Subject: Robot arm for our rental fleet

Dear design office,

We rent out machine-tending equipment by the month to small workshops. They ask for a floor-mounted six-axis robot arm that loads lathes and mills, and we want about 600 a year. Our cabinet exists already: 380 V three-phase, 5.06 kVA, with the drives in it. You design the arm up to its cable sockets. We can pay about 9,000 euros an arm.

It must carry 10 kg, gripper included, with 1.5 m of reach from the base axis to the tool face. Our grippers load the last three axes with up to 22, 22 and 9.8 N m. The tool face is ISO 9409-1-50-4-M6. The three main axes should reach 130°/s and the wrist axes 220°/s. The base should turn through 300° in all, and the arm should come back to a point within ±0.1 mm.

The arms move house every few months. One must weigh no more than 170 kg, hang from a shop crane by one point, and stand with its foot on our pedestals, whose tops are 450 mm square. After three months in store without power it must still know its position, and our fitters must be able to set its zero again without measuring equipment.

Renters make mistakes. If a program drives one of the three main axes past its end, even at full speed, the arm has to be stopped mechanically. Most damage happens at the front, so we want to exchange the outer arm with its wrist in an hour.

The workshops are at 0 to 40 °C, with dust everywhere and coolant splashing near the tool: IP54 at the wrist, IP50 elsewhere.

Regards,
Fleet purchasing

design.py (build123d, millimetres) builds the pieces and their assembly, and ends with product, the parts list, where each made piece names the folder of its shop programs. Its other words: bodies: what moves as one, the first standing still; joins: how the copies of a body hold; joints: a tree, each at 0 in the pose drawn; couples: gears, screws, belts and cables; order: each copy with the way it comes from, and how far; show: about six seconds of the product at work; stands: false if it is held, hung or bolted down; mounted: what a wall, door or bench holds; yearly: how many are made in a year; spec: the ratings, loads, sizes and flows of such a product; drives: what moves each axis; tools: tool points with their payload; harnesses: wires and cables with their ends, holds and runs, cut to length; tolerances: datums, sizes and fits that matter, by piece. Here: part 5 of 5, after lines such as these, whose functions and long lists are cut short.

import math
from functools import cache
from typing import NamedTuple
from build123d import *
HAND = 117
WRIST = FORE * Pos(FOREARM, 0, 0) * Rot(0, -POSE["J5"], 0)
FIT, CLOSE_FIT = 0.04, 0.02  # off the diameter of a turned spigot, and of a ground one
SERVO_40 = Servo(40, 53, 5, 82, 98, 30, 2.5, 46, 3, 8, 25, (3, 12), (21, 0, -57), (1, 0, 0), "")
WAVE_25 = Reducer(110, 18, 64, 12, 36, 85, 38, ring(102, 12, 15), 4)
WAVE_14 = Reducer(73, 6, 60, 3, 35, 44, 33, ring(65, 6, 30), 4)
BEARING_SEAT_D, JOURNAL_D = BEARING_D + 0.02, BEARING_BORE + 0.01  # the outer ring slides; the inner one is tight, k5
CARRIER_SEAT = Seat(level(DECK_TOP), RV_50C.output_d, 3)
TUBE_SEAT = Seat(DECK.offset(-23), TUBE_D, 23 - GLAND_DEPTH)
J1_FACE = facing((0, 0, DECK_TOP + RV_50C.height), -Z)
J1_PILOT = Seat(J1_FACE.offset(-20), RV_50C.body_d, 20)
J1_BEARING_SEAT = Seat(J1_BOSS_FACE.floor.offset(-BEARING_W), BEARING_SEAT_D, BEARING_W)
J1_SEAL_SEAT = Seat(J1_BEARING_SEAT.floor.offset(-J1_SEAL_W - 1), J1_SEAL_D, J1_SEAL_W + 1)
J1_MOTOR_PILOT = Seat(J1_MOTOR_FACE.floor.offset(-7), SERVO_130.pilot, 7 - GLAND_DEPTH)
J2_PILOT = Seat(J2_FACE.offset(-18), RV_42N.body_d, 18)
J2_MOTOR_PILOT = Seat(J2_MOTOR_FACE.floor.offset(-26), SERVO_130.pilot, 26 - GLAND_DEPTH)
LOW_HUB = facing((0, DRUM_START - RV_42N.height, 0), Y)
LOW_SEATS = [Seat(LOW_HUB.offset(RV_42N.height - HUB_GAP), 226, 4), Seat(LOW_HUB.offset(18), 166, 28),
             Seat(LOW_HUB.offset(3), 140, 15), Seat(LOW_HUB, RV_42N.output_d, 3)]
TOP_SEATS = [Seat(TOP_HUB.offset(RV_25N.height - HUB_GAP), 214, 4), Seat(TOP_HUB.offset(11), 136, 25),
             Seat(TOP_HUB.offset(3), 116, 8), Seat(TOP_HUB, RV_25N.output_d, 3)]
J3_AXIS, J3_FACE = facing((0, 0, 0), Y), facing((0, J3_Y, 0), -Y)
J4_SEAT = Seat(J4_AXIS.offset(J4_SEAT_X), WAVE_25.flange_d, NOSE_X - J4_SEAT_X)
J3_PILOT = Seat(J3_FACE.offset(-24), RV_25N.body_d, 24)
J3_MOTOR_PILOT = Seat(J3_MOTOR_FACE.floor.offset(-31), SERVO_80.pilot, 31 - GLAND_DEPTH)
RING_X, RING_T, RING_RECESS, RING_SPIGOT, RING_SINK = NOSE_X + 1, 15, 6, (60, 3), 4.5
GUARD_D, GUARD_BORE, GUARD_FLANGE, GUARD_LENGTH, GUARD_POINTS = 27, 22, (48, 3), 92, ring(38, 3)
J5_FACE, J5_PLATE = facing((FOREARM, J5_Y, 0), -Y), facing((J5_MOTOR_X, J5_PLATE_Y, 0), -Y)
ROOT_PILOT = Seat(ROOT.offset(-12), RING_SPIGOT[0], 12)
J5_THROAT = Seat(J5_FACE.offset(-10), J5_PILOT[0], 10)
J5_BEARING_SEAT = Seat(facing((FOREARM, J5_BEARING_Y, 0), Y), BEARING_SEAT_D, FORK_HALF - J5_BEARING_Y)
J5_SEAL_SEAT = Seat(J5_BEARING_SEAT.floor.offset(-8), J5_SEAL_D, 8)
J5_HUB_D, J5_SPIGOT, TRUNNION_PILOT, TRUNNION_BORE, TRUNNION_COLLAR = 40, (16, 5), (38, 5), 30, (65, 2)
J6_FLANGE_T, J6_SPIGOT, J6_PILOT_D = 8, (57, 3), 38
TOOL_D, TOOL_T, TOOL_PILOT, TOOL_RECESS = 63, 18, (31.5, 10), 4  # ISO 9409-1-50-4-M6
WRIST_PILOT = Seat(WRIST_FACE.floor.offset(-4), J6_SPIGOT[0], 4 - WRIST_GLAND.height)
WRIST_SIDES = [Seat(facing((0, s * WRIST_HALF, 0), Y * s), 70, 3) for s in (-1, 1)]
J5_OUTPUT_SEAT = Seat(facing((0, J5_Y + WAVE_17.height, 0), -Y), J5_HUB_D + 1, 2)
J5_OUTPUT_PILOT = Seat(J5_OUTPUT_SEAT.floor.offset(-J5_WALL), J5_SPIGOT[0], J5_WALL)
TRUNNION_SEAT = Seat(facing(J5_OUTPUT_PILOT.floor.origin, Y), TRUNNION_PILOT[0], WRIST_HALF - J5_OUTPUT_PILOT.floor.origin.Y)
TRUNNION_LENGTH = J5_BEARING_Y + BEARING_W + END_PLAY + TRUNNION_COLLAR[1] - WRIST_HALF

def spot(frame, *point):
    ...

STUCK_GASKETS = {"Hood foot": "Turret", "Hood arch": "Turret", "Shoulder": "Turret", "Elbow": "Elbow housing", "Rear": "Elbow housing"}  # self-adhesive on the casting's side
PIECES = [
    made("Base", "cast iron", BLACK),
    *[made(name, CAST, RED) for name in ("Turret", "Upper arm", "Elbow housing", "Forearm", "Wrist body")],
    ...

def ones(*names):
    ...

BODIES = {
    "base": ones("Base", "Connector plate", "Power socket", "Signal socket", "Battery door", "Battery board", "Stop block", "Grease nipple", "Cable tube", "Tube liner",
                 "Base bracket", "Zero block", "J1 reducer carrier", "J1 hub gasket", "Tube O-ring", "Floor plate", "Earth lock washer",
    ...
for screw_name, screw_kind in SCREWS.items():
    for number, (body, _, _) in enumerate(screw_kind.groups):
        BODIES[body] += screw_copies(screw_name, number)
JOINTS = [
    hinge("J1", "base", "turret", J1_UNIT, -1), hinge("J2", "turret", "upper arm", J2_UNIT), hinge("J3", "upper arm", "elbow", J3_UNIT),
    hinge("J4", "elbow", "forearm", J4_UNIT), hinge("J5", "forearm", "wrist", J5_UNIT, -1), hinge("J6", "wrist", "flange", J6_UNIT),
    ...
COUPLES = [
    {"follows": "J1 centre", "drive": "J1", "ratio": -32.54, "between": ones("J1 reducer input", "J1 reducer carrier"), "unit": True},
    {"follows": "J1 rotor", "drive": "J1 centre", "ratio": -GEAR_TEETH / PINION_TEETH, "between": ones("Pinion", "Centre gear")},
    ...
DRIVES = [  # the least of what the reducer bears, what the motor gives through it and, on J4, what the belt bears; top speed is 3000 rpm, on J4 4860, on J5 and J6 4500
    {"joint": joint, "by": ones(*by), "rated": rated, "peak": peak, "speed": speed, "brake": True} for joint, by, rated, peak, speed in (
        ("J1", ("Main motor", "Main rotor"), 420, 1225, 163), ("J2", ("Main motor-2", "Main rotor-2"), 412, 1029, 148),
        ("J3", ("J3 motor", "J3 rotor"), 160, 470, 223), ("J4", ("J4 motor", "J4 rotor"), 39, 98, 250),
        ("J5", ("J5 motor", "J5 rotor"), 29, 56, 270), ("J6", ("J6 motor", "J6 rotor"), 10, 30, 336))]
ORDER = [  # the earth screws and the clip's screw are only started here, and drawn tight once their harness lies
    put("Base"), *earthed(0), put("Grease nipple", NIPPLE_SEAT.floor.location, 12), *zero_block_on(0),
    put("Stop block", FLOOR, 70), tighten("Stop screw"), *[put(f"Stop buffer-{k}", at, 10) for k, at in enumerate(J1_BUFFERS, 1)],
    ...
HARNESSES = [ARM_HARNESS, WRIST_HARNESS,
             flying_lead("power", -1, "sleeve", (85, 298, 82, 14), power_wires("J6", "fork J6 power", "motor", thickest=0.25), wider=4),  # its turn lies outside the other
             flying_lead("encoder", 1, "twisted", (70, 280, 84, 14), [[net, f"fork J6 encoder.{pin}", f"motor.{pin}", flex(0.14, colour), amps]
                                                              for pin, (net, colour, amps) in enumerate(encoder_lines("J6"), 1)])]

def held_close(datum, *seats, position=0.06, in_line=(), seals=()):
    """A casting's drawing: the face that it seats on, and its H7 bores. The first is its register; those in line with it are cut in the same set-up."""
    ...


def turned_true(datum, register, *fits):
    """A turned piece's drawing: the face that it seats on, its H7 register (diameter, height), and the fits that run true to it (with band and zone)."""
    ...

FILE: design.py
TOLERANCES = {
    "Base": held_close(spot(CARRIER_SEAT.floor.location, 45, 0, 0), CARRIER_SEAT, TUBE_SEAT),
    "Turret": held_close(spot(J1_FACE.location, 103, 0, 0), J1_PILOT, J1_MOTOR_PILOT, J2_PILOT, J2_MOTOR_PILOT, J1_BEARING_SEAT, seals=[J1_SEAL_SEAT]),
    "Upper arm": held_close(spot(LOW_HUB.location, 0, -40, 0), LOW_SEATS[-1], TOP_SEATS[-1], position=0.1),
    "Elbow housing": held_close(spot(J3_FACE.location, 70, 0, 0), J3_PILOT, J3_MOTOR_PILOT, J4_SEAT),
    "Forearm": held_close(spot(J5_FACE.location, 37, 0, 0), J5_THROAT, ROOT_PILOT, J5_BEARING_SEAT, seals=[J5_SEAL_SEAT]),
    "Wrist body": held_close(spot(J5_OUTPUT_SEAT.floor.location, 0, 17, 0), J5_OUTPUT_PILOT, WRIST_PILOT, in_line=[TRUNNION_SEAT._replace(floor=WRIST_SIDES[1].floor.offset(-8))]),
    "Trunnion": {"general": "ISO 2768-mK", "datums": [[TRUNNION_PILOT[0] / 2 + 4, 0, 0], [(TRUNNION_PILOT[0] - CLOSE_FIT) / 2, 0, -2]],
                 "features": [{"at": [(TRUNNION_PILOT[0] - CLOSE_FIT) / 2, 0, -2], "size": "js6"},
                              {"at": [JOURNAL_D / 2, 0, TRUNNION_LENGTH / 2], "size": "js5", "position": 0.01, "ra": 0.4}]},
    "Tool flange": turned_true([WAVE_14.output_d / 2 - 4, 0, TOOL_RECESS], (WAVE_14.output_d, TOOL_RECESS / 2),
                               (TOOL_PILOT[0], TOOL_T - 3, "H7", 0.03), (TOOL_D, TOOL_T - 3, "h8", 0.03)),
    "J6 motor flange": turned_true([J6_PILOT_D / 2 + 3, 0, J6_FLANGE_T], (J6_PILOT_D, J6_FLANGE_T - 2),
                                   (SERVO_40.pilot, 0, "H7", 0.02), (J6_SPIGOT[0] - FIT, -J6_SPIGOT[1] / 2, "js7", 0.04)),
    "Forearm ring": turned_true([GUARD_D, 0, RING_RECESS], (WAVE_25.output_d, RING_RECESS / 2), (RING_SPIGOT[0] - FIT, RING_T + 1, "js7", 0.04))}

product = {
    "name": "Six-axis industrial robot arm, 10 kg, 1.5 m",
    "yearly": 600,
    "pieces": {name: piece for entry in PIECES for name, piece in entry.items()},
    "bodies": BODIES,
    "joins": [[*ones(a, b), how] for a, b, how in (
        ("Bearing inner ring-1", "J1 reducer input", "press"), ("J1 shaft seal", "Turret", "press"), ("Stop pin", "Upper arm", "press"),
        ("Bearing inner ring-2", "Trunnion", "press"), ("J5 shaft seal", "Forearm", "press"), ("Lead spool", "Trunnion", "press"), ("J5 dowel", "J5 washer plate", "press"),
        ("J4 shaft seal", "Elbow housing", "press"), ("Forearm dowel", "Forearm ring", "press"),  # the dowel is a drive fit, m6 in H7, shut in by the forearm
        *[(f"{name} gasket", seat, "glue") for name, seat in STUCK_GASKETS.items()],
        *[(f"{name} buffer-{k}", seat, "glue") for name, seat in (("Stop", "Stop block"), ("J2", "Upper arm"), ("J3", "Elbow housing")) for k in (1, 2)])],
    "joints": JOINTS,
    "couples": COUPLES,
    "drives": DRIVES,
    "tools": [{"on": "Tool flange-1", "at": spot(WRIST, HAND, 0, 0), "payload_kg": 10}],
    "harnesses": HARNESSES,
    "tolerances": TOLERANCES,
    "order": ORDER,
    "show": [
        {"move": {"J1": -60, "J2": -55, "J3": 10, "J5": -95}, "seconds": 1.3},
        {"move": {"J2": -15, "J3": 15, "J5": -120}, "seconds": 0.8},
        {"move": {"J1": 110, "J4": 170, "J5": -40, "J6": 180}, "seconds": 1.7},
        {"move": {"J2": -65, "J3": 35, "J5": 40, "J6": 360}, "seconds": 1.0},
        {"move": {"J1": 0, "J2": 0, "J3": 0, "J4": 0, "J5": 0, "J6": 0}, "seconds": 1.6}],
    "stands": False,
    "mounted": ["Base-1"],
    "spec": {"grams": 150000, "mates": [["Tool flange-1", "PCD 50"]], "celsius": [0, 40],
             "volts": 380, "watts": 5060,  # the cabinet's supply, in volt-amperes
             "ip": 50,  # the wrist is IP54
             "loads": [{"joint": joint, "newton_metres": torque} for joint, torque in (("J4", 22), ("J5", 22), ("J6", 9.8))]},
}
